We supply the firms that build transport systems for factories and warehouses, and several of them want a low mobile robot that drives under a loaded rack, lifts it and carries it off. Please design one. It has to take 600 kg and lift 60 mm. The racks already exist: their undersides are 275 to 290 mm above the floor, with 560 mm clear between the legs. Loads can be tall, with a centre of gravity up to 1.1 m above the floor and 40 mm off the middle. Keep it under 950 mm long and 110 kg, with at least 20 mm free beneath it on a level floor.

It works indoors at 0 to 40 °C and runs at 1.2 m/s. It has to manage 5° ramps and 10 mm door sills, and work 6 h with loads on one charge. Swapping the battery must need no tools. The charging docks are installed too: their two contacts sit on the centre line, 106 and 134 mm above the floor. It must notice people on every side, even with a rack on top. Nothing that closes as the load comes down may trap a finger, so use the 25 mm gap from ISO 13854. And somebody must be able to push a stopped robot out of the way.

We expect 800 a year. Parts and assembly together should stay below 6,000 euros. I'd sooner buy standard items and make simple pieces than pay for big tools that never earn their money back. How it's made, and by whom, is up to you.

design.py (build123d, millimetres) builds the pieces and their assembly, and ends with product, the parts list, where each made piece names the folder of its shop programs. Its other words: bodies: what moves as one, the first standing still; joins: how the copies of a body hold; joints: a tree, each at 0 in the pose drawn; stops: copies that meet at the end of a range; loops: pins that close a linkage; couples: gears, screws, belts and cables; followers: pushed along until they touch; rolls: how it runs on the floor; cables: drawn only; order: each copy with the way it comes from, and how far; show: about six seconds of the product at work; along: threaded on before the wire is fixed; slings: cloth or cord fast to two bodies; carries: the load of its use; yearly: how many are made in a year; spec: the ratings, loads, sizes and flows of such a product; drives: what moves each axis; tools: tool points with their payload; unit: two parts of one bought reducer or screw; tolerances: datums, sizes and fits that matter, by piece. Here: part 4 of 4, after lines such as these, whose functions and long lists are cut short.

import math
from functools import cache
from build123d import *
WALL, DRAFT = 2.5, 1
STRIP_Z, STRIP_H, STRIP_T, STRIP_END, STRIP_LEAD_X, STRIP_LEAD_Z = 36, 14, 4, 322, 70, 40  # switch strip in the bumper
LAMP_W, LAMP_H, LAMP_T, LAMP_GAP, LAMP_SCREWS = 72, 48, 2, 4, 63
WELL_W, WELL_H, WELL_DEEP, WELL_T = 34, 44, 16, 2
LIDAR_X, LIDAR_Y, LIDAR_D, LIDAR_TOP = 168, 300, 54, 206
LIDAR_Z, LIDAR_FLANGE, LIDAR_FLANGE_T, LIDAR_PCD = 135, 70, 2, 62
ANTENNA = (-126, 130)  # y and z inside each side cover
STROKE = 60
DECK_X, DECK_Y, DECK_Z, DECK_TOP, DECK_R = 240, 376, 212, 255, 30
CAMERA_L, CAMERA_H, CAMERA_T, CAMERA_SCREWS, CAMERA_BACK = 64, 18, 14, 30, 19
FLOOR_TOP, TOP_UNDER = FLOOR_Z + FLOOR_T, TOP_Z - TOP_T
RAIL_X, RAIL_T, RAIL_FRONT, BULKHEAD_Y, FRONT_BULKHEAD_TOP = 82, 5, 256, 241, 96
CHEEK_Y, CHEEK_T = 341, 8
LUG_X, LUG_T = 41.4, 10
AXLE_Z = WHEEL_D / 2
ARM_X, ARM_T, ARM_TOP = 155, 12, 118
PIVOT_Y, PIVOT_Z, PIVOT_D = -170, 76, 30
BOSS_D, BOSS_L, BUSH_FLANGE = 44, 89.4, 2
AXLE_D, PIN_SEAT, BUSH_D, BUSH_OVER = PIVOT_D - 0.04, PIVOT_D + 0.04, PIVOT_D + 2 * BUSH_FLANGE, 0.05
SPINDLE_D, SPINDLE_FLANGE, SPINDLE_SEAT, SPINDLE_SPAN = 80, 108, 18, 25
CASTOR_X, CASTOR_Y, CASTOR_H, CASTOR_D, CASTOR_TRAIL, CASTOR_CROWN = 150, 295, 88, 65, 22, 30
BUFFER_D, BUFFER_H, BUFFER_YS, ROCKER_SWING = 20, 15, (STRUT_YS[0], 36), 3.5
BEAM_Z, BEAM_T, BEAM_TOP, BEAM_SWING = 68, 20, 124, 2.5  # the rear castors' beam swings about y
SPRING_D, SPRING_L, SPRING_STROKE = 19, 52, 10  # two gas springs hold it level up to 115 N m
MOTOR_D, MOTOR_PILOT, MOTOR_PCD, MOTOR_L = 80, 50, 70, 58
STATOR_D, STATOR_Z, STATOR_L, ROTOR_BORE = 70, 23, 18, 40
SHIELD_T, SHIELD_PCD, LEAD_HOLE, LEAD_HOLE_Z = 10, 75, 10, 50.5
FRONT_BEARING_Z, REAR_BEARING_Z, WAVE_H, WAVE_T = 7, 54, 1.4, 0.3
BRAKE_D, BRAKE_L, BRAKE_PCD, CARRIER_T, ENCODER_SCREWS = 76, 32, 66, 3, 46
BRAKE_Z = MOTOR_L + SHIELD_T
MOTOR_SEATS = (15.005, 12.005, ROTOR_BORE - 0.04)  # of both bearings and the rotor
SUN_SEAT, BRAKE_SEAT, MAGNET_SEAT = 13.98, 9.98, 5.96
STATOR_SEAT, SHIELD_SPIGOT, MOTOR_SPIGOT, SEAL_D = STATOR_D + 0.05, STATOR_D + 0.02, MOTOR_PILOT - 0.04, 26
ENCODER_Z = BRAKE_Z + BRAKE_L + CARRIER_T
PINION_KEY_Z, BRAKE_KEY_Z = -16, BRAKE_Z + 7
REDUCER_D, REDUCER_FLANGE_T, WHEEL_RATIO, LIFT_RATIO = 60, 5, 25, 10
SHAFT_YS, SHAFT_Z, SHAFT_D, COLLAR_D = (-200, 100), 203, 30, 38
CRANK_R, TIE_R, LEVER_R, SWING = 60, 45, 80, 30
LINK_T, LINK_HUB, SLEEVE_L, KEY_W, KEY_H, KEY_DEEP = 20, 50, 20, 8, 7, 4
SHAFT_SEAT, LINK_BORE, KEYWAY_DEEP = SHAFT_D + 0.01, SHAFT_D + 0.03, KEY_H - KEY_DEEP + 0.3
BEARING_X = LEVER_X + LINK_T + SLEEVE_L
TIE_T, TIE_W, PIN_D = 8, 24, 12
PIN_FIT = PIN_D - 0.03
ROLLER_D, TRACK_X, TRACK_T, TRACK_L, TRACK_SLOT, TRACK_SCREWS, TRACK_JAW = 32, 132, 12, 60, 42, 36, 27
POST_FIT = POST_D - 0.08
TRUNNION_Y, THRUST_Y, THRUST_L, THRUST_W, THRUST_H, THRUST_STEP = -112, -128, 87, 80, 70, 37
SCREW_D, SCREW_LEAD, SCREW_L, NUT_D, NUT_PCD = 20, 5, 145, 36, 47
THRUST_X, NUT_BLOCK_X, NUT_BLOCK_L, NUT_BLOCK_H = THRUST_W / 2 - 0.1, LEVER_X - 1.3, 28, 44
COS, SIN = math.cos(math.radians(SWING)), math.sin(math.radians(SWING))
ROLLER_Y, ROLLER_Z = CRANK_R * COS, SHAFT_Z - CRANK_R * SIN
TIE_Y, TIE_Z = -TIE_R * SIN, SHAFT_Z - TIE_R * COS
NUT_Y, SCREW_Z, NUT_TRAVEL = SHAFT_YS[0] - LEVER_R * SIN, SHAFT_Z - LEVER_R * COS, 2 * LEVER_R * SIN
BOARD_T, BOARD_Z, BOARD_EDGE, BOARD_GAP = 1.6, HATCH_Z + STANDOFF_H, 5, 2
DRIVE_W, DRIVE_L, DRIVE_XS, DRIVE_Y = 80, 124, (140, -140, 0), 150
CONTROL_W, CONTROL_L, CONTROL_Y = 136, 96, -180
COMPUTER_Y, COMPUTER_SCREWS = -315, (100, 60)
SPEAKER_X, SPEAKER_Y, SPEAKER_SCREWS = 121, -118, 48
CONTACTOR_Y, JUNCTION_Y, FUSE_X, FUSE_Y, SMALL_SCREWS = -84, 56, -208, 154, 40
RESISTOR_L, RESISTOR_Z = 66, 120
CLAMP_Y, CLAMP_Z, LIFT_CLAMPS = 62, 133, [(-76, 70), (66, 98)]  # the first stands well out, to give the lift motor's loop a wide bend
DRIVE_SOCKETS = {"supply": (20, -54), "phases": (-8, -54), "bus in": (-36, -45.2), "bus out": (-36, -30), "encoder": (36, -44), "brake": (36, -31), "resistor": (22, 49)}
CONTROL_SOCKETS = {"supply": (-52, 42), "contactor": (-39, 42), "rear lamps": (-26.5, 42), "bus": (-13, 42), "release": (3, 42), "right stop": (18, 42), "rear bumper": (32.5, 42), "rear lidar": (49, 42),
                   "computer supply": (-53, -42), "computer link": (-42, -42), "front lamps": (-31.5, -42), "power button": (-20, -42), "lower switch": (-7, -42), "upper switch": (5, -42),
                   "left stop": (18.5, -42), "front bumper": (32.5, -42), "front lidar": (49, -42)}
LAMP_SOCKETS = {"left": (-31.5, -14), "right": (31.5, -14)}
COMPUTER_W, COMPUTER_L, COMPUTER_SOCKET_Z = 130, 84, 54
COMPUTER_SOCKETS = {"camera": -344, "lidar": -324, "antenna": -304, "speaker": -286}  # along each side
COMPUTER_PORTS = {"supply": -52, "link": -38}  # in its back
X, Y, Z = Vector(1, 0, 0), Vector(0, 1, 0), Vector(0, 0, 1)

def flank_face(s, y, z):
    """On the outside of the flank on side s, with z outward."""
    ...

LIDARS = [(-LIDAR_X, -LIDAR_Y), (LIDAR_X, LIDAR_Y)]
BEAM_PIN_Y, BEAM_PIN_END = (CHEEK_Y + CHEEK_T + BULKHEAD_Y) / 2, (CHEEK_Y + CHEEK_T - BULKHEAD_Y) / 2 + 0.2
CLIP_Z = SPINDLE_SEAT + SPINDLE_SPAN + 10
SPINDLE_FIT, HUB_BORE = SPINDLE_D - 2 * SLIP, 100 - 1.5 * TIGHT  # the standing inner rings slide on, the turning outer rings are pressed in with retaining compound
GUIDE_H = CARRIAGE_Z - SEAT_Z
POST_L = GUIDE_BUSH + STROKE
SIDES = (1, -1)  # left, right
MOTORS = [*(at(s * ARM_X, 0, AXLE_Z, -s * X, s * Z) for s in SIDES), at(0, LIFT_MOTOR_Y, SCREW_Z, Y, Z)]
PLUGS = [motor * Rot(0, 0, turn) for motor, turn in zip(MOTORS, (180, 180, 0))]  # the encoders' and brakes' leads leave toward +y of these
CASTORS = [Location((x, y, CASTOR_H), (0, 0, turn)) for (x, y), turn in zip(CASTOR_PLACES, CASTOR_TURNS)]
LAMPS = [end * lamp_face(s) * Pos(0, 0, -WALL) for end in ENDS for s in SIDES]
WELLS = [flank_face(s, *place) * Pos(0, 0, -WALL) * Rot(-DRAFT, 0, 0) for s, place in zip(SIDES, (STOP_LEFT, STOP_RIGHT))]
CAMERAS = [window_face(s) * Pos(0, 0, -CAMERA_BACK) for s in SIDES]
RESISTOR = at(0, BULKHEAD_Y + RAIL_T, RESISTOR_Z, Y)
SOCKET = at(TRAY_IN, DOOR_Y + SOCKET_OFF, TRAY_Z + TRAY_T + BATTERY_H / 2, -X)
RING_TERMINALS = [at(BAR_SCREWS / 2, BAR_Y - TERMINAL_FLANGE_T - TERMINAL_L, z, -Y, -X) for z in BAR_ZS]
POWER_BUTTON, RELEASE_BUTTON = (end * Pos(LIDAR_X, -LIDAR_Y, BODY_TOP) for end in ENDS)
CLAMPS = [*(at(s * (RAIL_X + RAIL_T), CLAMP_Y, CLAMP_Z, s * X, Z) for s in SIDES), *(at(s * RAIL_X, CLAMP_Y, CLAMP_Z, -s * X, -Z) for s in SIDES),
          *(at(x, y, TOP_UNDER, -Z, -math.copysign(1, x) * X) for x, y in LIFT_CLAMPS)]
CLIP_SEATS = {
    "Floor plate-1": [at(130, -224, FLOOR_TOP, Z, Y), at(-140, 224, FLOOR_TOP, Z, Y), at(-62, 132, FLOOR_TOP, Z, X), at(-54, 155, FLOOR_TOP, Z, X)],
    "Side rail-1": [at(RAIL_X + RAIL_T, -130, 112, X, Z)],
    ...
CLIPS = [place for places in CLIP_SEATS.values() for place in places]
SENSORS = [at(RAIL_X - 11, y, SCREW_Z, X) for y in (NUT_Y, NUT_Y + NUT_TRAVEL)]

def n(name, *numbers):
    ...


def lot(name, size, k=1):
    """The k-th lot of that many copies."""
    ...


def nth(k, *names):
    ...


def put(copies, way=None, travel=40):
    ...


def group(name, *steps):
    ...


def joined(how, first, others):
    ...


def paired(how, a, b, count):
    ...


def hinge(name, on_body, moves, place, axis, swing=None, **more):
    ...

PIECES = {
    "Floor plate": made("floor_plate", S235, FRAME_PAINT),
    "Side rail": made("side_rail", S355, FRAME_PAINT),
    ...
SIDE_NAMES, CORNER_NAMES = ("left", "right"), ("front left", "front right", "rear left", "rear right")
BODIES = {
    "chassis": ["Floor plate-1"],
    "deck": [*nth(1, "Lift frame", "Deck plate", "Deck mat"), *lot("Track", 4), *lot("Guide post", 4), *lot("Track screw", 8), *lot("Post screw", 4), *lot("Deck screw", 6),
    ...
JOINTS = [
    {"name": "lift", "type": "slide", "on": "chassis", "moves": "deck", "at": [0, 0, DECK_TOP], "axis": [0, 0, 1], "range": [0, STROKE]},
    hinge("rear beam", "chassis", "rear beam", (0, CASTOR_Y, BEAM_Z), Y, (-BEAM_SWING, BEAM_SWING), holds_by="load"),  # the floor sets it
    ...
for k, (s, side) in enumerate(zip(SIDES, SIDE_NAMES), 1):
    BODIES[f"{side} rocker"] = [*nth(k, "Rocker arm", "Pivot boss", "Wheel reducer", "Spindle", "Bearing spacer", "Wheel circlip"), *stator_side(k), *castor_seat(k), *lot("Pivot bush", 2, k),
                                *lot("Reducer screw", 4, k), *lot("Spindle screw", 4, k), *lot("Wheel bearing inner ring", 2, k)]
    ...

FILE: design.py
for k, (corner, castor, carrier) in enumerate(zip(CORNER_NAMES, CASTORS, ("left rocker", "right rocker", "rear beam", "rear beam")), 1):
    BODIES.update({f"{corner} fork": n("Castor fork", k), f"{corner} castor": n("Castor wheels", k), f"{corner} roller": n("Roller", k)})
    JOINTS += [hinge(f"{corner} swivel", carrier, f"{corner} fork", castor.position, Z),
               hinge(f"{corner} castor", f"{corner} fork", f"{corner} castor", (castor * Pos(0, CASTOR_TRAIL, CASTOR_D / 2 - CASTOR_H)).position, X),
               hinge(f"{corner} roller", f"{corner.split()[0]} shaft", f"{corner} roller", (SIDES[(k - 1) % 2] * (TRACK_X + TRACK_T / 2), SHAFT_YS[(k - 1) // 2] + ROLLER_Y, ROLLER_Z), X)]

HATCHES = [*lot("Drive hatch", 3), "Controller hatch-1"]
JOINS = [
    # Frame, rockers and rear beam: MIG fillets, stitched, but unbroken at the lugs, struts, cheek, bumper bars, bosses and pads; a fixture holds the top plate flat within 0.4. Deck: TIG, stitched, but unbroken round the corners.
    *joined("weld", "Floor plate-1", [*lot("Side rail", 2), *lot("Trunnion lug", 2), *lot("Splash guard", 2), *lot("Buffer strut", 4), *lot("Bumper bar", 2), "Front bulkhead-1", "Rear bulkhead-1"]),
    *joined("weld", "Top plate-1", [*lot("Side rail", 2), *lot("Trunnion lug", 2), *lot("Splash guard", 2), *lot("Shroud post", 2), *lot("Buffer strut", 4), "Rear bulkhead-1", "Rear cheek-1"]),
    *(join for k in (1, 2) for join in joined("weld", f"Side rail-{k}", nth(1, "Front bulkhead", "Rear bulkhead", "Rear cheek") + lot("Buffer strut", 2, k))),
    *joined("weld", "Bumper stay-1", ["Rear cheek-1", "Bumper bar-2"]),
    *paired("weld", "Rocker arm", "Pivot boss", 2), *paired("weld", "Rocker arm", "Castor pad", 2),
    *joined("weld", "Rear beam-1", ["Pivot boss-3", *lot("Castor pad", 2, 2)]),
    *joined("weld", "Deck plate-1", [*lot("Deck skirt", 2), *lot("Upper shroud", 2), *lot("Side rib", 6), *lot("End rib", 2)]),
    *([*lot(name, 2), "weld"] for name in ("Deck skirt", "Upper shroud")),
    *(join for k in (1, 2) for name in ("Deck skirt", "Upper shroud") for join in joined("weld", f"{name}-{k}", [*lot("Side rib", 3, k), f"End rib-{k}"])),
    *(join for k in (1, 2, 3) for join in joined("press", f"Pivot boss-{k}", lot("Pivot bush", 2, k))),
    *paired("glue", "Motor housing", "Motor stator", 3), *paired("glue", "Motor shaft", "Motor rotor", 3), *paired("glue", "Motor shaft", "Encoder magnet", 3),
    *paired("glue", "Motor housing", "Lead sleeve", 3),
    *paired("press", "Motor housing", "Shaft seal", 3),
    *(join for name in ("Front bearing inner ring", "Rear bearing inner ring") for join in paired("press", "Motor shaft", name, 3)),
    *paired("overmould", "Tyre", "Wheel hub", 2),
    *(join for k in (1, 2) for join in joined("press", f"Wheel hub-{k}", lot("Wheel bearing outer ring", 2, k))),  # with high-strength retaining compound on the bare seats, so that the rings do not creep in the warm aluminium
    *joined("press", "Thrust housing-1", lot("Thrust bearing outer ring", 2)),
    *paired("press", "Bearing block", "Shaft bearing outer ring", 4),
    *joined("press", "Front shaft-1", lot("Shaft bearing inner ring", 2)), *joined("press", "Rear shaft-1", lot("Shaft bearing inner ring", 2, 2)),
    *paired("press", "Trunnion lug", "Trunnion bush", 2), *paired("press", "Lever", "Lever bush", 2), *paired("press", "Guide housing", "Guide bush", 4),
    *joined("press", "Tie rod-1", n("Tie bush", 1, 3)), *joined("press", "Tie rod-2", n("Tie bush", 2, 4)),
    *joined("snap", "Rocker axle-1", lot("Pivot circlip", 2)), *joined("snap", "Beam pin-1", lot("Pivot circlip", 2, 2)), ["Rear cheek-1", "Beam pin-1", "press"],
    *joined("snap", "Front shaft-1", lot("Shaft circlip", 2)), *joined("snap", "Rear shaft-1", lot("Shaft circlip", 2, 2)),
    *joined("press", "Top plate-1", lot("Block dowel", 4)),
    *(join for k, plate in enumerate(HATCHES, 1) for join in joined("press", plate, lot("Standoff", 4, k))),  # self-clinching
    *paired("glue", "Drive hatch", "Thermal pad", 3),
    *([seat, f"Cable clip-{k}", "glue"] for k, seat in enumerate((seat for seat, places in CLIP_SEATS.items() for _ in places), 1)),
    *joined("glue", "Charging insulator-1", lot("Charging terminal", 4)),
    *joined("glue", "Deck plate-1", n("Deck mat")), *joined("glue", "Head shell-1", lot("Camera window", 2)),
    ["Head stand-1", "Bellows-1", "glue"],
    # Wells and light guides are solvent-bonded; bands, antennas and bumpers are stuck on with thin acrylic tape, which is not drawn
    *(join for k, end in enumerate(("Front", "Rear"), 1) for join in joined("glue", f"{end} cover-1", [f"{end} band-1", *nth(k, "Bumper", "Bumper switch strip")]) + joined("glue", f"{end} band-1", lot("Light guide", 2, k))),
    *(join for k, side in enumerate(("Left", "Right"), 1) for join in joined("glue", f"{side} cover-1", nth(k, "Stop button well", "Antenna"))),
    ["Battery door-1", "Battery tray-1", "snap"],
]


def bearing(name, k):
    return [f"{name} inner ring-{k}", f"{name} outer ring-{k}"]


def motor_steps(k):
    back, key = Plane(MOTORS[k - 1]).z_dir, Plane(MOTORS[k - 1]).y_dir
    return [group(f"rotor {k}", put(n("Motor shaft", k)), put(n("Motor rotor", k), back, 100), put(bearing("Front bearing", k), -back, 45), put(bearing("Rear bearing", k), back, 60)),
            group(f"motor {k}", put(n("Motor housing", k)), put(nth(k, "Motor stator", "Motor windings"), back, 45), put([f"@rotor {k}"], back, 90), put(n("Shaft seal", k), -back, 30), put(n("Lead sleeve", k), -key, 10),
                  put(n("Wave washer", k), back, 60), put(n("End shield", k), back, 60), put(lot("Shield screw", 6, k), back, 20), put(nth(k, "Pinion key", "Brake key"), key, 45), put(nth(k, "Brake body", "Brake disc", "Brake dust ring"), back, 50),
                  put(n("Encoder carrier", k), back, 15), put(lot("Brake screw", 3, k), back, 45), put(n("Encoder magnet", k), back, 12), put(n("Encoder", k), back, 12), put(lot("Encoder screw", 2, k), back, 15))]


def castor_steps(k):
    return [put(nth(k, "Castor plate", "Castor fork", "Castor wheels"), -Z, 60), put(lot("Castor screw", 4, k), -Z)]


def rocker_steps(k, out):
    return [*motor_steps(k),
            group(f"wheel {k}", put(n("Wheel hub", k)), put(n("Tyre", k), out, 60), put(bearing("Wheel bearing", 2 * k - 1), -out), put(n("Bearing spacer", k), out), put(bearing("Wheel bearing", 2 * k), out)),
            group(f"rocker {k}", put(n("Rocker arm", k)), put(n("Pivot boss", k), -out), put(n("Castor pad", k), -Z, 70), put(n("Pivot bush", 2 * k - 1), -out, 30), put(n("Pivot bush", 2 * k), out, 30),
                  put([f"@motor {k}"], -out), put(nth(k, "Wheel reducer", "Wheel reducer sun", "Wheel reducer carrier"), out), put(lot("Reducer screw", 4, k), out, 80),
                  put(n("Spindle", k), out, 75), put(lot("Spindle screw", 4, k), -out, 130), put([f"@wheel {k}"], out, 70), put(n("Wheel circlip", k), out, 15), put(n("Drive disc", k), out, 10),
                  put(lot("Disc screw", 6, k) + lot("Output screw", 6, k), out, 15), put(n("Wheel cap", k), out, 15), put(lot("Cap screw", 6, k), out, 20))]


def key_steps(k):
    return [put([key], s * Vector(0, -SIN, -COS), 20) for key, s in zip(lot("Shaft key", 2, k), SIDES)]


def shaft_steps(k, name):
    steps = [put(n(name))]
    for j, s in enumerate(SIDES, 1):
        out, m = s * X, 2 * (k - 1) + j
        if k == 1:
            steps += [*key_steps(j), put([f"@lever {j}"], out, 105), put(n("Spacer sleeve", j), out, 85)]
        steps += [put([f"@block {m}"], out, 65), put(n("Spacer sleeve", m + 2), out, 50), *key_steps(m + 2), put(n("Crank", m), out, 30), put(n("Shaft shim", m), out, 10), put(n("Shaft circlip", m), out, 10),
                  put(nth(m, "Roller stud", "Roller"), out, 25), put(n("Track", m), out, 20)]
    return group(name.lower(), *steps)


def end_cover_steps(k, end, out):
    lamps = [step for m in (2 * k - 1, 2 * k) for step in (put(n("Light guide", m), -Plane(LAMPS[m - 1]).z_dir, 25), put(n("Lamp board", m), -Plane(LAMPS[m - 1]).z_dir, 25), put(lot("Lamp screw", 2, m), -Plane(LAMPS[m - 1]).z_dir, 15))]
    use = ("Power", "Release")[k - 1]
    button = [put(nth(1, f"{use} switch body", f"{use} button"), Z), put(n("Button nut", k), -Z, 30)]
    return group(f"{end.lower()} cover", put(n(f"{end} cover")), put(n(f"{end} band"), out, 130), *lamps, *button)


def side_cover_steps(k, side):
    out = Plane(WELLS[k - 1]).z_dir
    return group(f"{side.lower()} cover", put(n(f"{side} cover")), put(nth(k, "Stop button well", "Antenna"), -out), put(nth(k, "Emergency stop body", "Emergency stop button"), out, 65), put(n("Emergency stop nut", k), -out, 35))


def hatch_steps(k, *above):
    return [group(f"hatch {k}", put([HATCHES[k - 1]]), put(lot("Standoff", 4, k), -Z, 15), *(put(copies, Z, 20) for copies in above), put(lot("Board screw", 4, k), Z, 20)), put([f"@hatch {k}"], -Z, 50)]


def clip_step(k, clip):
    """Those on the floor between the rails come in through the actuator's well, the others on the floor over the bumper bars."""
    (x, _, z), name = clip.position, n("Cable clip", k)
    if z == FLOOR_TOP:
        return {"put": name, "path": [[0, 0, 10], [-x, 0, 0], [0, 0, 140]] if abs(x) < RAIL_X else [[0, 0, 45], [math.copysign(120, x), 0, 0]]}
    return put(name, Plane(clip).z_dir, 10)


def past_strut(copies, s, out):
    """Out of a rail's foremost hole on side s, back from the strut, and out over the rocker."""
    return {"put": copies, "path": [[s * out, 0, 0], [0, 50, 0], [s * 170, 0, 0]]}


def camera_steps(k):
    out = Plane(CAMERAS[k - 1]).z_dir
    return group(f"camera {k}", put(n("Camera bracket", k)), put(n("Depth camera", k), out, 20), put(lot("Camera screw", 2, k), -out, 8))


# In service the battery slides out behind its door, and each drive and the controller come out from below on a hatch. A hex key reaches the side covers' screws
# with the deck up or down, and a spanner slackens the bolts below; the covers come out from behind the bumpers' ends and free the wheels and the fuses.
# The end covers come off once the shroud screws, the head and the charging bars are out, and then the lidars lift out upward.
# Each lidar's plane is levelled by shim washers under its flange, which are not drawn
ORDER = [
    put(n("Floor plate")), put(lot("Trunnion lug", 2), Z), put(lot("Side rail", 2), Z, 130), put(nth(1, "Front bulkhead", "Rear bulkhead"), Z, 130), put(lot("Splash guard", 2), Z),
    put(n("Rear cheek"), Y), put(n("Bumper stay"), -Z), put(lot("Bumper bar", 2), Z), put(lot("Buffer strut", 4), Z, 100),
    put(n("Top plate"), Z), put(lot("Shroud post", 2), Z),
    put(lot("Block dowel", 4), Z, 15), put(lot("Rubber buffer", 4), -Z, 20), *(clip_step(k, clip) for k, clip in enumerate(CLIPS, 1)),
    *({"put": n(name, k), "path": [[0, 0, -50], [0, -y, 0], [0, 0, -90]]} for k, (_, y) in enumerate(LIFT_CLAMPS, 5) for name in ("Cable clamp", "Clamp screw")),
    *(put(n(name, k), Plane(clamp).z_dir, 15) for k, clamp in enumerate(CLAMPS[:4], 1) for name in ("Cable clamp", "Clamp screw")),
    put(lot("Grommet", 3), X, 20), put(lot("Grommet", 3, 2) + n("Tail grommet"), -X, 20), put(lot("Grommet", 2, 4), -Y, 20), put(lot("Grommet", 2, 5), Y, 20), put(lot("Small grommet", 2), Z, 20),
    put(n("Braking resistor"), -Z, 120), put(lot("Resistor screw", 2), -Y, 15),
    *(put(nth(k, "Gas spring body", "Gas spring rod"), -Z, 130) for k in (1, 2)), put(lot("Gas spring screw", 2), Z, 20),

    group("rear beam", put(n("Rear beam")), put(n("Pivot boss", 3), Y, 70), put(lot("Castor pad", 2, 2), -Z, 70), put(n("Pivot bush", 5), -Y, 30), put(n("Pivot bush", 6), Y, 30)),
    put(["@rear beam"], -Z, 100), put(n("Beam shim"), -Z, 60), put(n("Beam pin"), Y, 145), put(n("Pivot circlip", 3), Y, 10), put(n("Pivot circlip", 4), -Y, 10),
    put(n("Trunnion bush", 1), -X, 20), put(n("Trunnion bush", 2), X, 20),
    put(lot("Lidar", 2), Z, 45), put(lot("Lidar screw", 8), Z, 45),
    put(lot("Tray post", 3), Z, 140), put(lot("Post foot screw", 3), -Z, 15),
    {"put": n("Computer"), "path": [[0, 0, 36], [0, -120, 0]]}, put(n("Loudspeaker", 1), X, 160), put(n("Loudspeaker", 2), -X, 160), put(nth(1, "Contactor", "Distribution block"), Z, 140), put(n("Fuse holder"), -X), put(lot("Floor screw", 18), -Z, 15),
    *(step for k in (1, 2, 3) for step in hatch_steps(k, n("Thermal pad", k), n("Servo drive board", k))), *hatch_steps(4, n("Controller board")), put(lot("Hatch screw", 16), -Z, 15),
    group("tray", put(n("Battery tray")), put(n("Battery socket"), -X, 60), put(lot("Socket screw", 2), X, 20)), put(["@tray"], X, 460), put(lot("Tray screw", 2), Z, 100),

    *rocker_steps(1, X), *rocker_steps(2, -X),
    put(n("Rocker axle"), X, 440), put(["@rocker 1"], X, 210), put(["@rocker 2"], -X, 210), put(n("Pivot circlip", 1), X, 10), put(n("Pivot circlip", 2), -X, 10),
    *(step for k in range(1, 5) for step in castor_steps(k)),

    *motor_steps(3),
    group("screw", put(nth(1, "Ball screw", "Ball nut")), put(n("Nut block"), Y, 190), put(lot("Nut screw", 4), -Y, 25)),
    group("actuator", put(n("Thrust housing")), put(bearing("Thrust bearing", 1), Y, 90), put(bearing("Thrust bearing", 2), Y, 90), put(["@screw"], -Y, 65), put(n("Bearing lock nut"), Y, 70),
          {"put": n("Screw key"), "path": [[0, 0, -5], [0, 55, 0]]}, put(nth(1, "Lift reducer", "Lift reducer sun", "Lift reducer carrier"), Y, 70), put(["@motor 3"], Y), put(lot("Actuator screw", 4), -Y, 104)),
    {"put": ["@actuator"], "path": [[0, 20, 0], [0, 0, 130]]}, put(n("Pivot pin", 1), X, 80), put(n("Pivot pin", 2), -X, 80), put(lot("Pin set screw", 2), -Y, 15),
    *(group(f"lever {j}", put(n("Lever", j)), put(n("Lever bush", j), -s * X, 20)) for j, s in enumerate(SIDES, 1)),
    *(group(f"block {m}", put(n("Bearing block", m)), put(bearing("Shaft bearing", m), -s * X, 20)) for m, s in enumerate(SIDES * 2, 1)),
    *(group(f"tie rod {j}", put(n("Tie rod", j)), put(n("Tie bush", j, j + 2), s * X, 12)) for j, s in enumerate(SIDES, 1)),
    shaft_steps(1, "Front shaft"), shaft_steps(2, "Rear shaft"),
    group("linkage", put(["@front shaft"]), put(["@tie rod 1"], -Z, 70), put(["@tie rod 2"], -Z, 70), put(["@rear shaft"], Z, 100),
          *(step for j, s in enumerate(SIDES, 1) for step in (put(n("Tie pin", j, j + 2), s * X), put(n("Tie circlip", j, j + 2), -s * X, 3.5)))),
    put(["@linkage"], Z, 110), put(lot("Block screw", 8), Z, 80), *(past_strut(n("Pivot pin", k), s, 68) for k, s in zip((3, 4), SIDES)), {"put": lot("Pin set screw", 2, 2), "path": [[0, 60, 0], [0, 0, 130]]},
    put(n("Switch nut", 1, 3), -X, 6), past_strut(n("End switch", 1), 1, 20), put(n("End switch", 2), X, 190), put(n("Switch nut", 2, 4), X, 20),
    *(step for m in range(1, 5) for step in (group(f"guide {m}", put(n("Guide housing", m)), put(n("Guide bush", m), Z, 30), put(n("Guide post", m), -Z, 80)), put([f"@guide {m}"], Z, 100))),
    put(n("Lift frame"), Z), put(lot("Track screw", 8) + lot("Post screw", 4), Z, 25), put(lot("Guide screw", 8), Z, 100),
    put(n("Lower shroud", 1), Z, 90), put(n("Lower shroud", 2), Z, 90), put(lot("Shroud foot screw", 8), Z, 90),

    put(n("Battery"), X, 445), put(n("Battery thumb screw"), Z, 30),
    group("terminals", put(n("Charging insulator")), put(lot("Charging terminal", 4), Y, 30), put(lot("Ring terminal", 2), -Y, 10), put(lot("Terminal screw", 2), -Y, 15)),
    put(["@terminals"], Y), put(lot("Insulator screw", 2), Y, 30),
    side_cover_steps(1, "Left"), put(["@left cover"], X, 110), side_cover_steps(2, "Right"), put(["@right cover"], -X, 110),
    end_cover_steps(1, "Front", -Y), put(["@front cover"], Z, 220), end_cover_steps(2, "Rear", Y), put(["@rear cover"], Z, 220), put(lot("Cover screw", 14), Z, 80),
    put(lot("Cover washer", 4), -Z, 10), put(lot("Cover bolt", 4), -Z, 15),
    put(lot("Charging bar", 2), Y, 20), put(lot("Bar screw", 4), Y, 25), put(n("Battery door"), X, 25),
    *(put(n(name, k), way, 220) for k, way in ((1, -Y), (2, Y)) for name in ("Bumper switch strip", "Bumper")),

    camera_steps(1), camera_steps(2),
    group("stand", put(n("Head stand")), put(n("Bellows"), Z, 20)),
    group("head", put(n("Head shell")), put(lot("Camera window", 2), Z), put(["@camera 1"], Z), put(["@camera 2"], Z), put(lot("Bracket screw", 4), Z), put(n("Head lid"), Z), put(lot("Lid screw", 3), -Z),
          put(["@stand"], -Z, 50), put(lot("Head screw", 4), -Z, 20)),
    put(["@head"], -Y, 120), put(lot("Shroud screw", 4), -Y, 30), put(lot("Rear shroud screw", 4), Y, 20),
    group("deck", put(n("Deck plate")), *(put(n(name, k), -Z, 80) for name in ("Upper shroud", "Deck skirt") for k in (1, 2)), put(lot("Side rib", 6) + lot("End rib", 2), -Z, 80), put(n("Deck mat"), Z, 10)),
    put(["@deck"], Z, 90), put(lot("Deck screw", 6), Z, 25),
]

# ======== Cables

def run(body, d, corners):
    """Points and directions along a tied cable, whose corners are bent to a little over three diameters."""
    corners = [Vector(corner) for corner in corners]
    ways = [(b - a).normalized() for a, b in zip(corners, corners[1:])]
    points = [(corners[0], ways[0])]
    for corner, before, after in zip(corners[1:], ways, ways[1:]):
        reach = 3.2 * d * math.tan(math.radians(before.get_angle(after)) / 2)
        points += [(corner - before * reach, before), (corner + after * reach, after)]
    points.append((corners[-1], ways[-1]))
    return [[body, [round(v, 2) for v in point], [round(v, 3) for v in way]] for k, (point, way) in enumerate(points) if k == 0 or (point - points[k - 1][0]).length > 1]


def cable(d, colour, *corners, loop=None):
    """With a loop (body, corners...), it starts on that moving body and hangs free from there to its first corner on the chassis."""
    return {"d": d, "finish": f"{colour} rubber", "through": (run(loop[0], d, loop[1:]) if loop else []) + run("chassis", d, corners)}


def spot(place, x, y, z):
    return (place * Pos(x, y, z)).position


def drive_socket(k, name):
    return spot(Pos(DRIVE_XS[k], DRIVE_Y, BOARD_Z), *DRIVE_SOCKETS[name], BOARD_T)


def control_socket(name):
    return spot(Pos(0, CONTROL_Y, BOARD_Z), *CONTROL_SOCKETS[name], BOARD_T)


def lamp_socket(k, name):
    return spot(LAMPS[k], *LAMP_SOCKETS[name], -LAMP_T - LAMP_GAP - BOARD_T)


def computer_socket(s, name):
    return s * (COMPUTER_W / 2 - 5), COMPUTER_SOCKETS[name], COMPUTER_SOCKET_Z


def motor_lead(k, name):
    if name == "phases":
        return spot(MOTORS[k], 0, 5 - STATOR_D / 2, LEAD_HOLE_Z)
    return spot(PLUGS[k], *{"encoder": (0, 22, ENCODER_Z + 6.5), "brake": (0, BRAKE_D / 2, BRAKE_Z + 22)}[name])


def computer_port(name):
    return COMPUTER_PORTS[name], COMPUTER_Y + COMPUTER_L / 2 - 5, COMPUTER_SOCKET_Z


def lidar_socket(k, turn):
    return spot(Pos(*LIDARS[k], LIDAR_Z + 13) * Rot(0, 0, turn), LIDAR_D / 2, 0, 0)


def fuse_terminal(x, y):
    return FUSE_X + x, FUSE_Y + y, FLOOR_TOP + 24


def block_terminal(x, y, z=54):
    return x, JUNCTION_Y + y, z


# Rails
#   Battery, 25.6 V (29.2 V charged): socket, 60 A main fuse behind the right cover, then 10 mm2 to the contactor and, through a 7.5 A fuse, 1.5 mm2 to the controller.
#   Charging, 14 A: from the two bars through the insulator's terminals and two ring terminals to the pack's charging poles.
#   Drives, 25.6 V, 22 A rated and 42 A peak for 3 s each: contactor, distribution block, 6 mm2 to each servo drive board. Each drive limits I2t by its phase shunts.
#   12 V, 3 A, from the controller's converter, which the power button starts: end switches, the button's lamp and the computer, and through that lidars (12 V), cameras (5 V) and loudspeakers.
#   From the controller, each behind a fuse of its own: SAFE (2 A) for the stop circuit and RELEASE, and LOGIC (1 A) and RUN (2.5 A); the last three go with CAN and ground in the six-core bus.
# Left wheel, right wheel and lift: servo drive boards 1, 2 and 3, each with a phase cable (three fine-stranded FEP wires of 4 mm2, 3.1 thick, in a braided sleeve, 40 A), a brake cable (24 V, 0.46 A, from RUN)
#   and an encoder cable (5 V, fused at 0.2 A). The encoders are absolute and live on LOGIC, so a stop loses neither the rotors' angles nor the lift's height.
# The bus runs from the controller through the left, lift and right drives; CAN goes on to the battery's protection board.
# Two guided relays on the controller feed RUN, and RUN feeds the contactor's coil, the gate drivers, the brakes and the precharge. Two chains, each of two normally closed channels, hold the relays.
#   Emergency stop: both stop buttons, the release switch and both bumper strips. The power button resets it, once the relays' opening contacts and the contactor's mirror contact have closed.
#   Protective stop: both lidars' fields. It clears itself 2 s after the field is free. Three outputs choose the fields by speed and way: long or short ahead, astern, turning,
#   narrow under a rack, docking (free behind the bars, at 0.1 m/s), standing, and lifting, which watches the slot under the deck.
#   Either stop is ramped (category 1): the lift halts, the wheels brake with at most 1 m/s2 times the moving mass, and after 1.6 s two timers drop RUN whatever the processors do.
#   The processor drops it sooner at standstill, or if the wheels do not slow down. Only such a fault or a power cut closes the brakes at speed; the rockers' front buffers then catch a tall load's nod.
# The release switch, on the rear cover, feeds the two wheel brakes, never the lift's, only while it is held and neither stop button is down: the robot can then be pushed, switched on or off.
# The lift drive's chopper puts what the battery cannot take into the braking resistor, 1.5 ohm.
# The lift's end switches sense the heads of the nut's pivot pins and go to controller inputs; each pair of lamp boards hangs on one 24 V output.
# A P-clip holds the fixed end of each motor's loops. The other cables lie in clips or are tied into bundles with those that do.
CABLES = [
    cable(8, "orange", (92.2, 52, 133), (92.2, 96, 133), (132, 96, 92), drive_socket(0, "phases"), loop=("left rocker", motor_lead(0, "phases"), (104.5, -72, 70), (104.5, -72, 124), (104.5, -46, 124))),  # left motor
    cable(8, "orange", (-92.2, 52, 133), (-92.2, 96, 133), (-148, 96, 78), drive_socket(1, "phases"), loop=("right rocker", motor_lead(1, "phases"), (-104.5, -72, 70), (-104.5, -72, 124), (-104.5, -46, 124))),  # right motor
    cable(8, "orange", (LIFT_CLAMPS[0][0], 65, 153.8), (LIFT_CLAMPS[0][0], 101, 153.8), (-8, 96, 94), drive_socket(2, "phases"), loop=("actuator", motor_lead(2, "phases"), (-42, 14.5, SCREW_Z))),  # lift motor
    cable(7, "red", spot(SOCKET, 10, 7, 14), fuse_terminal(0, 16)),  # battery plus to fuse
    cable(7, "red", fuse_terminal(0, -16), (-208, 138, 80), (-208, 114, 104), (-182, 88, 104), (-90, 88, 104), (-52, 50, 104), (-26, 50, 78), (-26, -46, 78), (-10, -62, 78), (-10, CONTACTOR_Y + 3, 78)),  # fuse to contactor
    cable(7, "red", (10, CONTACTOR_Y + 3, 78), (10, -62, 78), (28, -44, 78), (28, -18, 52), (10, 0, 52), block_terminal(10, -14, 52)),  # contactor to distribution block
    cable(7, "black", spot(SOCKET, -14, 0, 10), (-204, 114, 106), (-164, 114, 66), (-118, 114, 112), (-68, 64, 112), (-48, 64, 112), (-18, 64, 82), block_terminal(-18, 8, 62)),  # battery minus to distribution block
    cable(4.4, "red", block_terminal(28, -8, 54), (48, 48, 54), (76, 76, 54), (118, 76, 96), (138, 96, 96), (164, 96, 70), drive_socket(0, "supply") + X * 4),  # left drive, plus
    cable(4.4, "black", block_terminal(28, 8, 54), (56, 64, 54), (74, 82, 54), (104, 82, 84), (128, 82, 84), (142, 96, 84), (156, 96, 70), drive_socket(0, "supply") - X * 4),  # left drive, minus
    cable(4.4, "red", block_terminal(-28, -8, 54), (-42, 48, 54), (-72, 78, 54), (-98, 78, 80), (-116, 96, 80), drive_socket(1, "supply") + X * 4),  # right drive, plus
    cable(4.4, "black", block_terminal(-28, 8, 54), (-48, 64, 54), (-66, 64, 72), (-66, 64, 98), (-98, 96, 98), (-124, 96, 72), drive_socket(1, "supply") - X * 4),  # right drive, minus
    cable(4.4, "red", block_terminal(24, -8, 62), (24, 48, 82), (24, 96, 82), drive_socket(2, "supply") + X * 4),  # lift drive, plus
    cable(4.4, "black", block_terminal(16, 6, 62), (16, 62, 82), (16, 96, 82), drive_socket(2, "supply") - X * 4),  # lift drive, minus
    cable(4, "green", (76.8, 52, 131.2), (76.8, 72, 131.2), (76.8, 89, 113), (122, 89, 113), (158, 88, 76), (176, 106, 76), drive_socket(0, "encoder"), loop=("left rocker", motor_lead(0, "encoder"), (45.5, -48, 70), (70, -48, 122), (70, -34, 122))),  # left encoder
    cable(3, "grey", (76.8, 52, 135.2), (76, 88, 136), (76, 88, 108), (98, 88, 108), (130, 120, 108), (176, 120, 62), drive_socket(0, "brake"), loop=("left rocker", motor_lead(0, "brake"), (65, -56, 70), (77, -56, 128), (77, -44, 128))),  # left brake
    cable(4, "green", (-76.8, 52, 131.2), (-76, 88, 132), (-76, 88, 76), (-86, 88, 66), (-104, 106, 66), drive_socket(1, "encoder"), loop=("right rocker", motor_lead(1, "encoder"), (-45.5, -48, 70), (-70, -48, 122), (-70, -34, 122))),  # right encoder
    cable(3, "grey", (-76.8, 52, 135.2), (-76, 92, 136), (-76, 92, 62), (-104, 92, 62), (-104, 108, 78), (-104, 120, 66), drive_socket(1, "brake"), loop=("right rocker", motor_lead(1, "brake"), (-65, -56, 70), (-77, -56, 128), (-77, -44, 128))),  # right brake
    cable(4, "green", (64.2, 92, 153.8), (64, 118, 154), (36, 118, 126), (36, 106, 114), drive_socket(2, "encoder"), loop=("actuator", motor_lead(2, "encoder"), (26, 73.5, SCREW_Z))),  # lift encoder
    cable(3, "grey", (68.2, 92, 153.8), (68, 120, 154), (68, 120, 94), (36, 120, 62), drive_socket(2, "brake"), loop=("actuator", motor_lead(2, "brake"), (42, 54, SCREW_Z))),  # lift brake
    cable(5, "violet", control_socket("bus"), (-12, -138, 80), (30, -96, 80), (30, 52, 80), (52, 52, 102), (104, 104, 102), drive_socket(0, "bus in")),  # bus to the left drive
    cable(5, "violet", drive_socket(0, "bus out"), (104, 120, 102), (104, 94, 102), (82, 72, 102), (66, 72, 118), (18, 120, 118), (-36, 120, 64), drive_socket(2, "bus out")),  # bus to the lift drive
    cable(5, "violet", drive_socket(2, "bus in"), (-36, 104, 74), (-58, 82, 74), (-90, 82, 74), (-112, 104, 74), (-176, 104, 74), drive_socket(1, "bus in")),  # bus to the right drive
    cable(4, "violet", drive_socket(1, "bus out"), (-176, 120, 88), (-224, 120, 88), (-224, 192, 88), (-204, 192, 108), spot(SOCKET, 14, 0, 10)),  # CAN to the battery
    cable(5, "white", drive_socket(2, "resistor") + Y * 7 + Z * 3, (22, 236, 42), (48, 236, 42), (66, 236, 60), (66, 276, 60), (66, 276, 102), (66, 258, RESISTOR_Z), spot(RESISTOR, RESISTOR_L / 2, 0, 12)),  # braking resistor
    cable(5, "black", control_socket("computer supply") + Z * 9, (-52, -222, 64), (-52, -204, 82), (-16, -204, 82), (-16, -232, 54), (-52, -232, 54), computer_port("supply")),  # computer supply
    cable(4, "blue", control_socket("computer link"), (-42, -222, 102), (-42, -252, 102), (-64, -252, 80), (-38, -252, 54), computer_port("link")),  # computer link
    cable(4.4, "red", spot(RING_TERMINALS[1], 14, 0, 2.8), spot(RING_TERMINALS[1], 42, 0, 2.8), (-40, 327, 145), (-103, 327, 145), (-103, 291, 154), (-142, 252, 154), (-186, 252, 154), (-186, 172, 154), (-204, 154, 154), spot(SOCKET, -6, -7, 10)),  # charging bar, plus
    cable(4.4, "black", spot(RING_TERMINALS[0], 14, 0, 2.8), spot(RING_TERMINALS[0], 42, 0, 2.8), (-62, 327, 139), (-110, 327, 139), (-110, 300, 147), (-144, 266, 154), (-204, 266, 154), (-204, 166, 154), spot(SOCKET, 6, -7, 10)),  # charging bar, minus
    cable(2.6, "red", fuse_terminal(-8, 0), (-216, 154, 78), (-216, 88, 78), (-176, 88, 118), (-130, 88, 118), (-130, 76, 106), (-84, 76, 60), (-60, 52, 60), (-42, 52, 60), (-30, 52, 72), (-30, -114, 72), (-54, -138, 72), control_socket("supply") - X * 2),  # controller, plus
    cable(2.6, "black", block_terminal(-28, 8, 42), (-44, 64, 42), (-44, 54, 52), (-28, 54, 68), (-28, -116, 68), (-50, -138, 68), control_socket("supply") + X * 2),  # controller, minus
    cable(3.4, "grey", control_socket("contactor"), (-38, -138, 64), (-38, -110, 64), (-22, -94, 64), (-22, CONTACTOR_Y - 10, FLOOR_TOP + 10)),  # contactor coil and mirror contact
    cable(3.4, "black", spot(CAMERAS[0], CAMERA_L / 2, 0, CAMERA_T / 2), (88, -380, 234), (28, -320, 234), (10, -320, 216), (0, -310, 216), (0, -260, 216), (56, -260, 216), (110, -260, 162), (86, -260, 138), (86, -344, 54), computer_socket(1, "camera")),  # left camera
    cable(3.4, "black", spot(CAMERAS[1], -CAMERA_L / 2, 0, CAMERA_T / 2), (-88, -380, 234), (-34, -326, 234), (-22, -326, 234), (-4, -326, 216), (-4, -260, 216), (-56, -260, 216), (-110, -260, 162), (-86, -260, 138), (-86, -344, 54), computer_socket(-1, "camera")),  # right camera
    cable(5, "blue", lidar_socket(0, -12), (-86, -306, 148), (-86, -324, 130), (-86, -324, 54), computer_socket(-1, "lidar")),  # front lidar
    cable(5, "blue", lidar_socket(1, -102), (162, 116, 148), (144, 90, 130), (108, 72, 134), (108, 30, 134), (140, -14, 140), (140, -50, 112), (92, -98, 112), (92, -196, 112), (97, -230, 115), (97, -268, 115), (86, -324, 84), (86, -324, 54), computer_socket(1, "lidar")),  # rear lidar; it dips under the rear left crank, tied to its field's cable
    cable(4, "yellow", lidar_socket(0, 12), (-92, -294, 148), (-78, -280, 148), (-78, -236, 104), (-40, -236, 66), (35, -236, 66), (49, -222, 66), control_socket("front lidar")),  # front lidar's field
    cable(4, "yellow", lidar_socket(1, -78), (174, 122, 148), (184, 112, 148), (184, 88, 124), (110, 88, 124), (100, 78, 124), (88, 78, 112), (54, 78, 112), (28, 78, 86), (28, -138, 86), (49, -138, 66), control_socket("rear lidar")),  # rear lidar's field
    cable(3.4, "yellow", spot(WELLS[0], -5.4, 0, -WELL_DEEP - 24), (198, -224, 92), (198, -224, 42), (104, -224, 42), (104, -208, 58), (104, -222, 72), (90, -222, 86), (18, -222, 86), control_socket("left stop")),  # left stop button
    cable(3.4, "yellow", spot(WELLS[1], 0, 3.3, -WELL_DEEP - 24), (-198, 214, 134), (-198, 88, 134), (-114, 88, 134), (-114, 72, 118), (-114, 72, 68), (-24, 72, 68), (-24, -96, 68), (18, -138, 68), control_socket("right stop")),  # right stop button
    cable(3, "yellow", (STRIP_LEAD_X, -381, STRIP_LEAD_Z), (70, -280, 40), (70, -258, 62), (34, -222, 62), control_socket("front bumper")),  # front bumper
    cable(3, "yellow", (-STRIP_LEAD_X, 381, STRIP_LEAD_Z), (-70, 270, 40), (-62, 262, 40), (-62, 246, 56), (-62, 232, 42), (-62, 58, 42), (34, -38, 42), (34, -58, 62), (34, -138, 62), control_socket("rear bumper")),  # rear bumper
    cable(3.4, "grey", spot(POWER_BUTTON, 0, 0, -28), (168, -300, 130), (140, -300, 130), (103, -266, 121), (103, -246, 121), (112, -222, 90), (-12, -222, 90), (-32, -222, 70), (-20, -222, 58), control_socket("power button")),  # power button
    cable(4, "yellow", spot(RELEASE_BUTTON, 0, 0, -28), (-168, 300, 131), (-168, 256, 131), (-92.5, 256, 131), (-92.5, 256, 60), (-64, 256, 60), (-54, 224, 42), (-54, 78, 42), (-24, 78, 72), (-24, -112, 72), (2, -138, 72), control_socket("release")),  # brake release
    cable(3.4, "grey", spot(SENSORS[0], 0, 0, 35), (120, -240, 134), (120, -218, 112), (96, -218, 88), (-6, -218, 88), (-6, -234, 72), (-6, -222, 60), control_socket("lower switch")),  # lower end switch
    cable(3.4, "grey", spot(SENSORS[1], 0, 0, 35), (114, -160, 134), (124, -170, 134), (124, -214, 90), (6, -214, 90), (6, -214, 70), (6, -222, 62), control_socket("upper switch")),  # upper end switch
    cable(3, "grey", control_socket("front lamps"), (-32, -222, 66), (-78, -268, 66), (-78, -300, 98), (-110, -300, 130), (-184, -300, 130), (-208, -300, 106), lamp_socket(1, "left")),  # front lamps
    cable(3, "grey", lamp_socket(1, "right"), (-160, -340, 106), (160, -340, 106), lamp_socket(0, "left")),  # from lamp to lamp, front
    cable(3, "grey", control_socket("rear lamps"), (-26, -138, 64), (-26, -106, 64), (-26, -98, 56), (-26, 22, 56), (-92, 88, 56), (-92, 224, 56), (-108, 224, 41.5), (-180, 224, 41.5), (-212, 250, 66), (-212, 276, 106), (-210, 302, 106), lamp_socket(2, "right")),  # rear lamps
    cable(3, "grey", lamp_socket(2, "left"), (-162, 342, 106), (-146, 362, 126), (-116, 366, 149), (116, 366, 149), (146, 362, 126), (162, 342, 106), lamp_socket(3, "right")),  # from lamp to lamp, rear
    cable(3, "grey", (SPEAKER_X, SPEAKER_Y, FLOOR_TOP + 30), (120, -118, 76), (92, -118, 104), (92, -230, 104), (91, -246, 109), (91, -266, 109), (80, -286, 84), (80, -286, 54), computer_socket(1, "speaker")),  # left loudspeaker
    cable(3, "grey", (-SPEAKER_X, SPEAKER_Y, FLOOR_TOP + 30), (-120, -118, 82), (-92, -118, 110), (-92, -266, 110), (-80, -286, 84), (-80, -286, 54), computer_socket(-1, "speaker")),  # right loudspeaker
    cable(1.4, "black", spot(flank_face(1, *ANTENNA), 0, 0, -WALL - 1), (202, -126, 130), (178, -126, 154), (178, -268, 154), (126, -268, 154), (82, -304, 154), (82, -304, 54), computer_socket(1, "antenna")),  # left antenna
    cable(1.4, "black", spot(flank_face(-1, *ANTENNA), 0, 0, -WALL - 1), (-202, -126, 130), (-178, -126, 154), (-178, -268, 154), (-126, -268, 154), (-82, -304, 154), (-82, -304, 54), computer_socket(-1, "antenna")),  # right antenna
]

WHEEL_SPEED = round(math.degrees(1200 / AXLE_Z))  # 1.2 m/s


def seats(size, *points, **more):
    return [{"at": list(point), "size": size, **more} for point in points]


def faces(place, *points):
    return [{"at": list(point), "place": place} for point in points]


def drawing(*features, datums=None):
    return {"general": "ISO 2768-mK", **({"datums": [list(point) for point in datums]} if datums else {}), "features": [feature for some in features for feature in some]}


TOLERANCES = {  # about the sizes as drawn, which already hold each fit's play or interference
    "Motor housing": drawing(seats("JS6", (0, 0, FRONT_BEARING_Z + 4), position=0.04), seats("JS7", (0, 0, STATOR_Z + 9), position=0.04), seats("H8", (0, 0, 1)), seats("js6", (MOTOR_SPIGOT / 2, 0, -2)),
                             datums=[(MOTOR_PCD / 2, 0, 0), (MOTOR_SPIGOT / 2, 0, -2)]),
    "End shield": drawing(seats("JS6", (0, 0, REAR_BEARING_Z + 4), position=0.04), seats("js6", (SHIELD_SPIGOT / 2, 0, MOTOR_L - 1.5)),
                          datums=[(0, SHIELD_PCD / 2, MOTOR_L), (SHIELD_SPIGOT / 2, 0, MOTOR_L - 1.5)]),
    "Motor shaft": drawing(seats("js5", (MOTOR_SEATS[0] / 2, 0, FRONT_BEARING_Z + 4), (MOTOR_SEATS[1] / 2, 0, REAR_BEARING_Z + 4)),
                           seats("js6", (MOTOR_SEATS[2] / 2, 0, STATOR_Z + 9), (SUN_SEAT / 2, 0, PINION_KEY_Z)), seats("js7", (BRAKE_SEAT / 2, 0, BRAKE_KEY_Z), (MAGNET_SEAT / 2, 0, ENCODER_Z + 2))),
    "Rocker arm": drawing(seats("H7", (0, AXLE_Z, ARM_T / 2))),
    "Spindle": drawing(seats("js6", (SPINDLE_FIT / 2, 0, SPINDLE_SEAT + 5), position=0.03), seats("H7", (0, 0, 3)), faces(0.05, (41.5, 0, SPINDLE_SEAT)),
                       datums=[(SPINDLE_FLANGE / 2 - 5, 0, 0), (MOTOR_D / 2, 0, 3)]),
    "Wheel hub": drawing(seats("JS6", (0, 0, SPINDLE_SEAT + 5), (0, 0, CLIP_Z - 5))),
    "Thrust housing": drawing(seats("JS6", (0, 0, 10)), seats("H7", (0, 0, THRUST_L - 10), *((s * (THRUST_X - 3), 0, TRUNNION_Y - THRUST_Y) for s in SIDES))),
    "Nut block": drawing(seats("H7", (0, 0, 4), *((s * (NUT_BLOCK_X - 3), 0, NUT_BLOCK_L / 2) for s in SIDES))),
    "Bearing block": drawing(seats("JS6", (0, 0, 7))),
    **{name: drawing(seats("js5", *((SHAFT_SEAT / 2, 0, s * (BEARING_X + 6)) for s in SIDES))) for name in ("Front shaft", "Rear shaft")},
    "Lever": drawing(seats("JS7", (0, LINK_BORE / 2, LINK_T / 2)), seats("H7", (LEVER_R, 0, LINK_T / 2))),
    "Crank": drawing(seats("JS7", (0, LINK_BORE / 2, LINK_T / 2)), seats("H7", (TIE_R, 0, LINK_T / 2))),
    "Tie rod": drawing(seats("H7", *((s * (SHAFT_YS[1] - SHAFT_YS[0]) / 2, 0, TIE_T / 2) for s in SIDES))),
    "Trunnion lug": drawing(seats("H7", (TRUNNION_Y, SCREW_Z, LUG_T / 2))),
    **{name: drawing(seats("js7", (PIN_FIT / 2, 0, 20))) for name in ("Tie pin", "Pivot pin")},
    "Guide housing": drawing(seats("H7", (0, 0, GUIDE_H - 10))),
    "Guide post": drawing(seats("js6", (POST_FIT / 2, 0, -POST_L / 2))),
    "Pivot boss": drawing(seats("H7", (0, 0, BOSS_L / 2))),
    "Rocker axle": drawing(seats("js6", (AXLE_D / 2, 0, 0))),
    "Beam pin": drawing(seats("js6", (AXLE_D / 2, 0, 0), (PIN_SEAT / 2, 0, BEAM_PIN_END - CHEEK_T / 2))),
    "Side rail": drawing(seats("H8", (PIVOT_Y, PIVOT_Z, RAIL_T / 2))),
    **{name: drawing(seats("H7", (0, BEAM_Z, 2))) for name in ("Rear bulkhead", "Rear cheek")},
}


product = {
    "name": "Underride autonomous mobile robot, 600 kg",
    "yearly": 800,
    "pieces": PIECES,
    "tolerances": TOLERANCES,
    "bodies": BODIES,
    "joins": JOINS,
    "joints": JOINTS,
    "stops": [
        {"joint": "lift", "at": 0, "between": ["Lift frame-1", "Guide housing-1"]},
        {"joint": "lift", "at": STROKE, "between": ["Guide post-1", "Guide housing-1"]},
        *({"joint": f"{side} rocker", "at": way * ROCKER_SWING, "between": [f"Rocker arm-{k}", buffer]} for k, side in enumerate(SIDE_NAMES, 1) for way, buffer in zip((-1, 1), lot("Rubber buffer", 2, k))),
        *({"joint": "rear beam", "at": -s * BEAM_SWING, "between": ["Rear beam-1", f"Side rail-{k}"]} for k, s in enumerate(SIDES, 1)),
        *({"joint": f"{side} spring", "at": end, "between": nth(k, "Gas spring rod", "Gas spring body")} for k, side in enumerate(SIDE_NAMES, 1) for end in (0, SPRING_STROKE)),
    ],
    "followers": [{"joint": f"{side} spring", "between": [f"Gas spring rod-{k}", f"Castor pad-{k + 2}"], "toward": -1} for k, side in enumerate(SIDE_NAMES, 1)],
    "loops": [
        {"between": ["deck", "front left roller"], "type": "slot", "at": [TRACK_X + TRACK_T / 2, SHAFT_YS[0] + ROLLER_Y, ROLLER_Z], "axis": [1, 0, 0], "along": [0, 1, 0]},
        {"between": ["tie rods", "rear shaft"], "at": [0, SHAFT_YS[1] + TIE_Y, TIE_Z], "axis": [1, 0, 0]},
        {"between": ["lift nut", "front shaft"], "at": [0, NUT_Y, SCREW_Z], "axis": [1, 0, 0]},
    ],
    "couples": [
        *({"follows": f"{side} rotor", "drive": f"{side} wheel", "ratio": WHEEL_RATIO, "between": nth(k, "Wheel reducer sun", "Wheel reducer carrier"), "unit": True} for k, side in enumerate(SIDE_NAMES, 1)),
        {"follows": "lift screw", "drive": "lift nut", "ratio": -360 / SCREW_LEAD, "between": ["Ball screw-1", "Ball nut-1"], "unit": True},
        {"follows": "lift rotor", "drive": "lift screw", "ratio": LIFT_RATIO, "between": ["Lift reducer sun-1", "Lift reducer carrier-1"], "unit": True},
    ],
    "drives": [
        *({"joint": f"{side} wheel", "by": nth(k, "Motor stator", "Motor rotor"), "rated": 26, "peak": 50, "speed": WHEEL_SPEED, "brake": True} for k, side in enumerate(SIDE_NAMES, 1)),
        {"joint": "lift", "by": nth(3, "Motor stator", "Motor rotor"), "rated": 9000, "peak": 12000, "speed": 15, "brake": True},  # set by the drive's current limit
    ],
    "tools": [{"on": "Deck mat-1", "at": [0, 0, DECK_TOP], "payload_kg": 600}],
    # Laden, it takes a step of 10 mm ahead and at 0.5 m/s or more.
    "rolls": {"along": [0, -1, 0], "wheels": [*([f"{side} wheel", f"Tyre-{k}"] for k, side in enumerate(SIDE_NAMES, 1)), *([f"{corner} castor", f"Castor wheels-{k}"] for k, corner in enumerate(CORNER_NAMES, 1))]},
    "slings": [["Bellows-1", "chassis", "deck"]],
    "cables": CABLES,
    "order": ORDER,
    "show": [{"move": {"roll": 500}, "seconds": 1.5}, {"move": {"lift": STROKE}, "seconds": 1.5}, {"move": {"roll": 0}, "seconds": 1.5}, {"move": {"lift": 0}, "seconds": 1.5}],
    "carries": [{"on": ["Deck mat-1"], "newtons": 5900}],
    "spec": {"size": [500, 845, 255], "grams": 94000, "volts": 25.6, "watts": 128, "run_hours": 6, "celsius": [0, 40]},
}
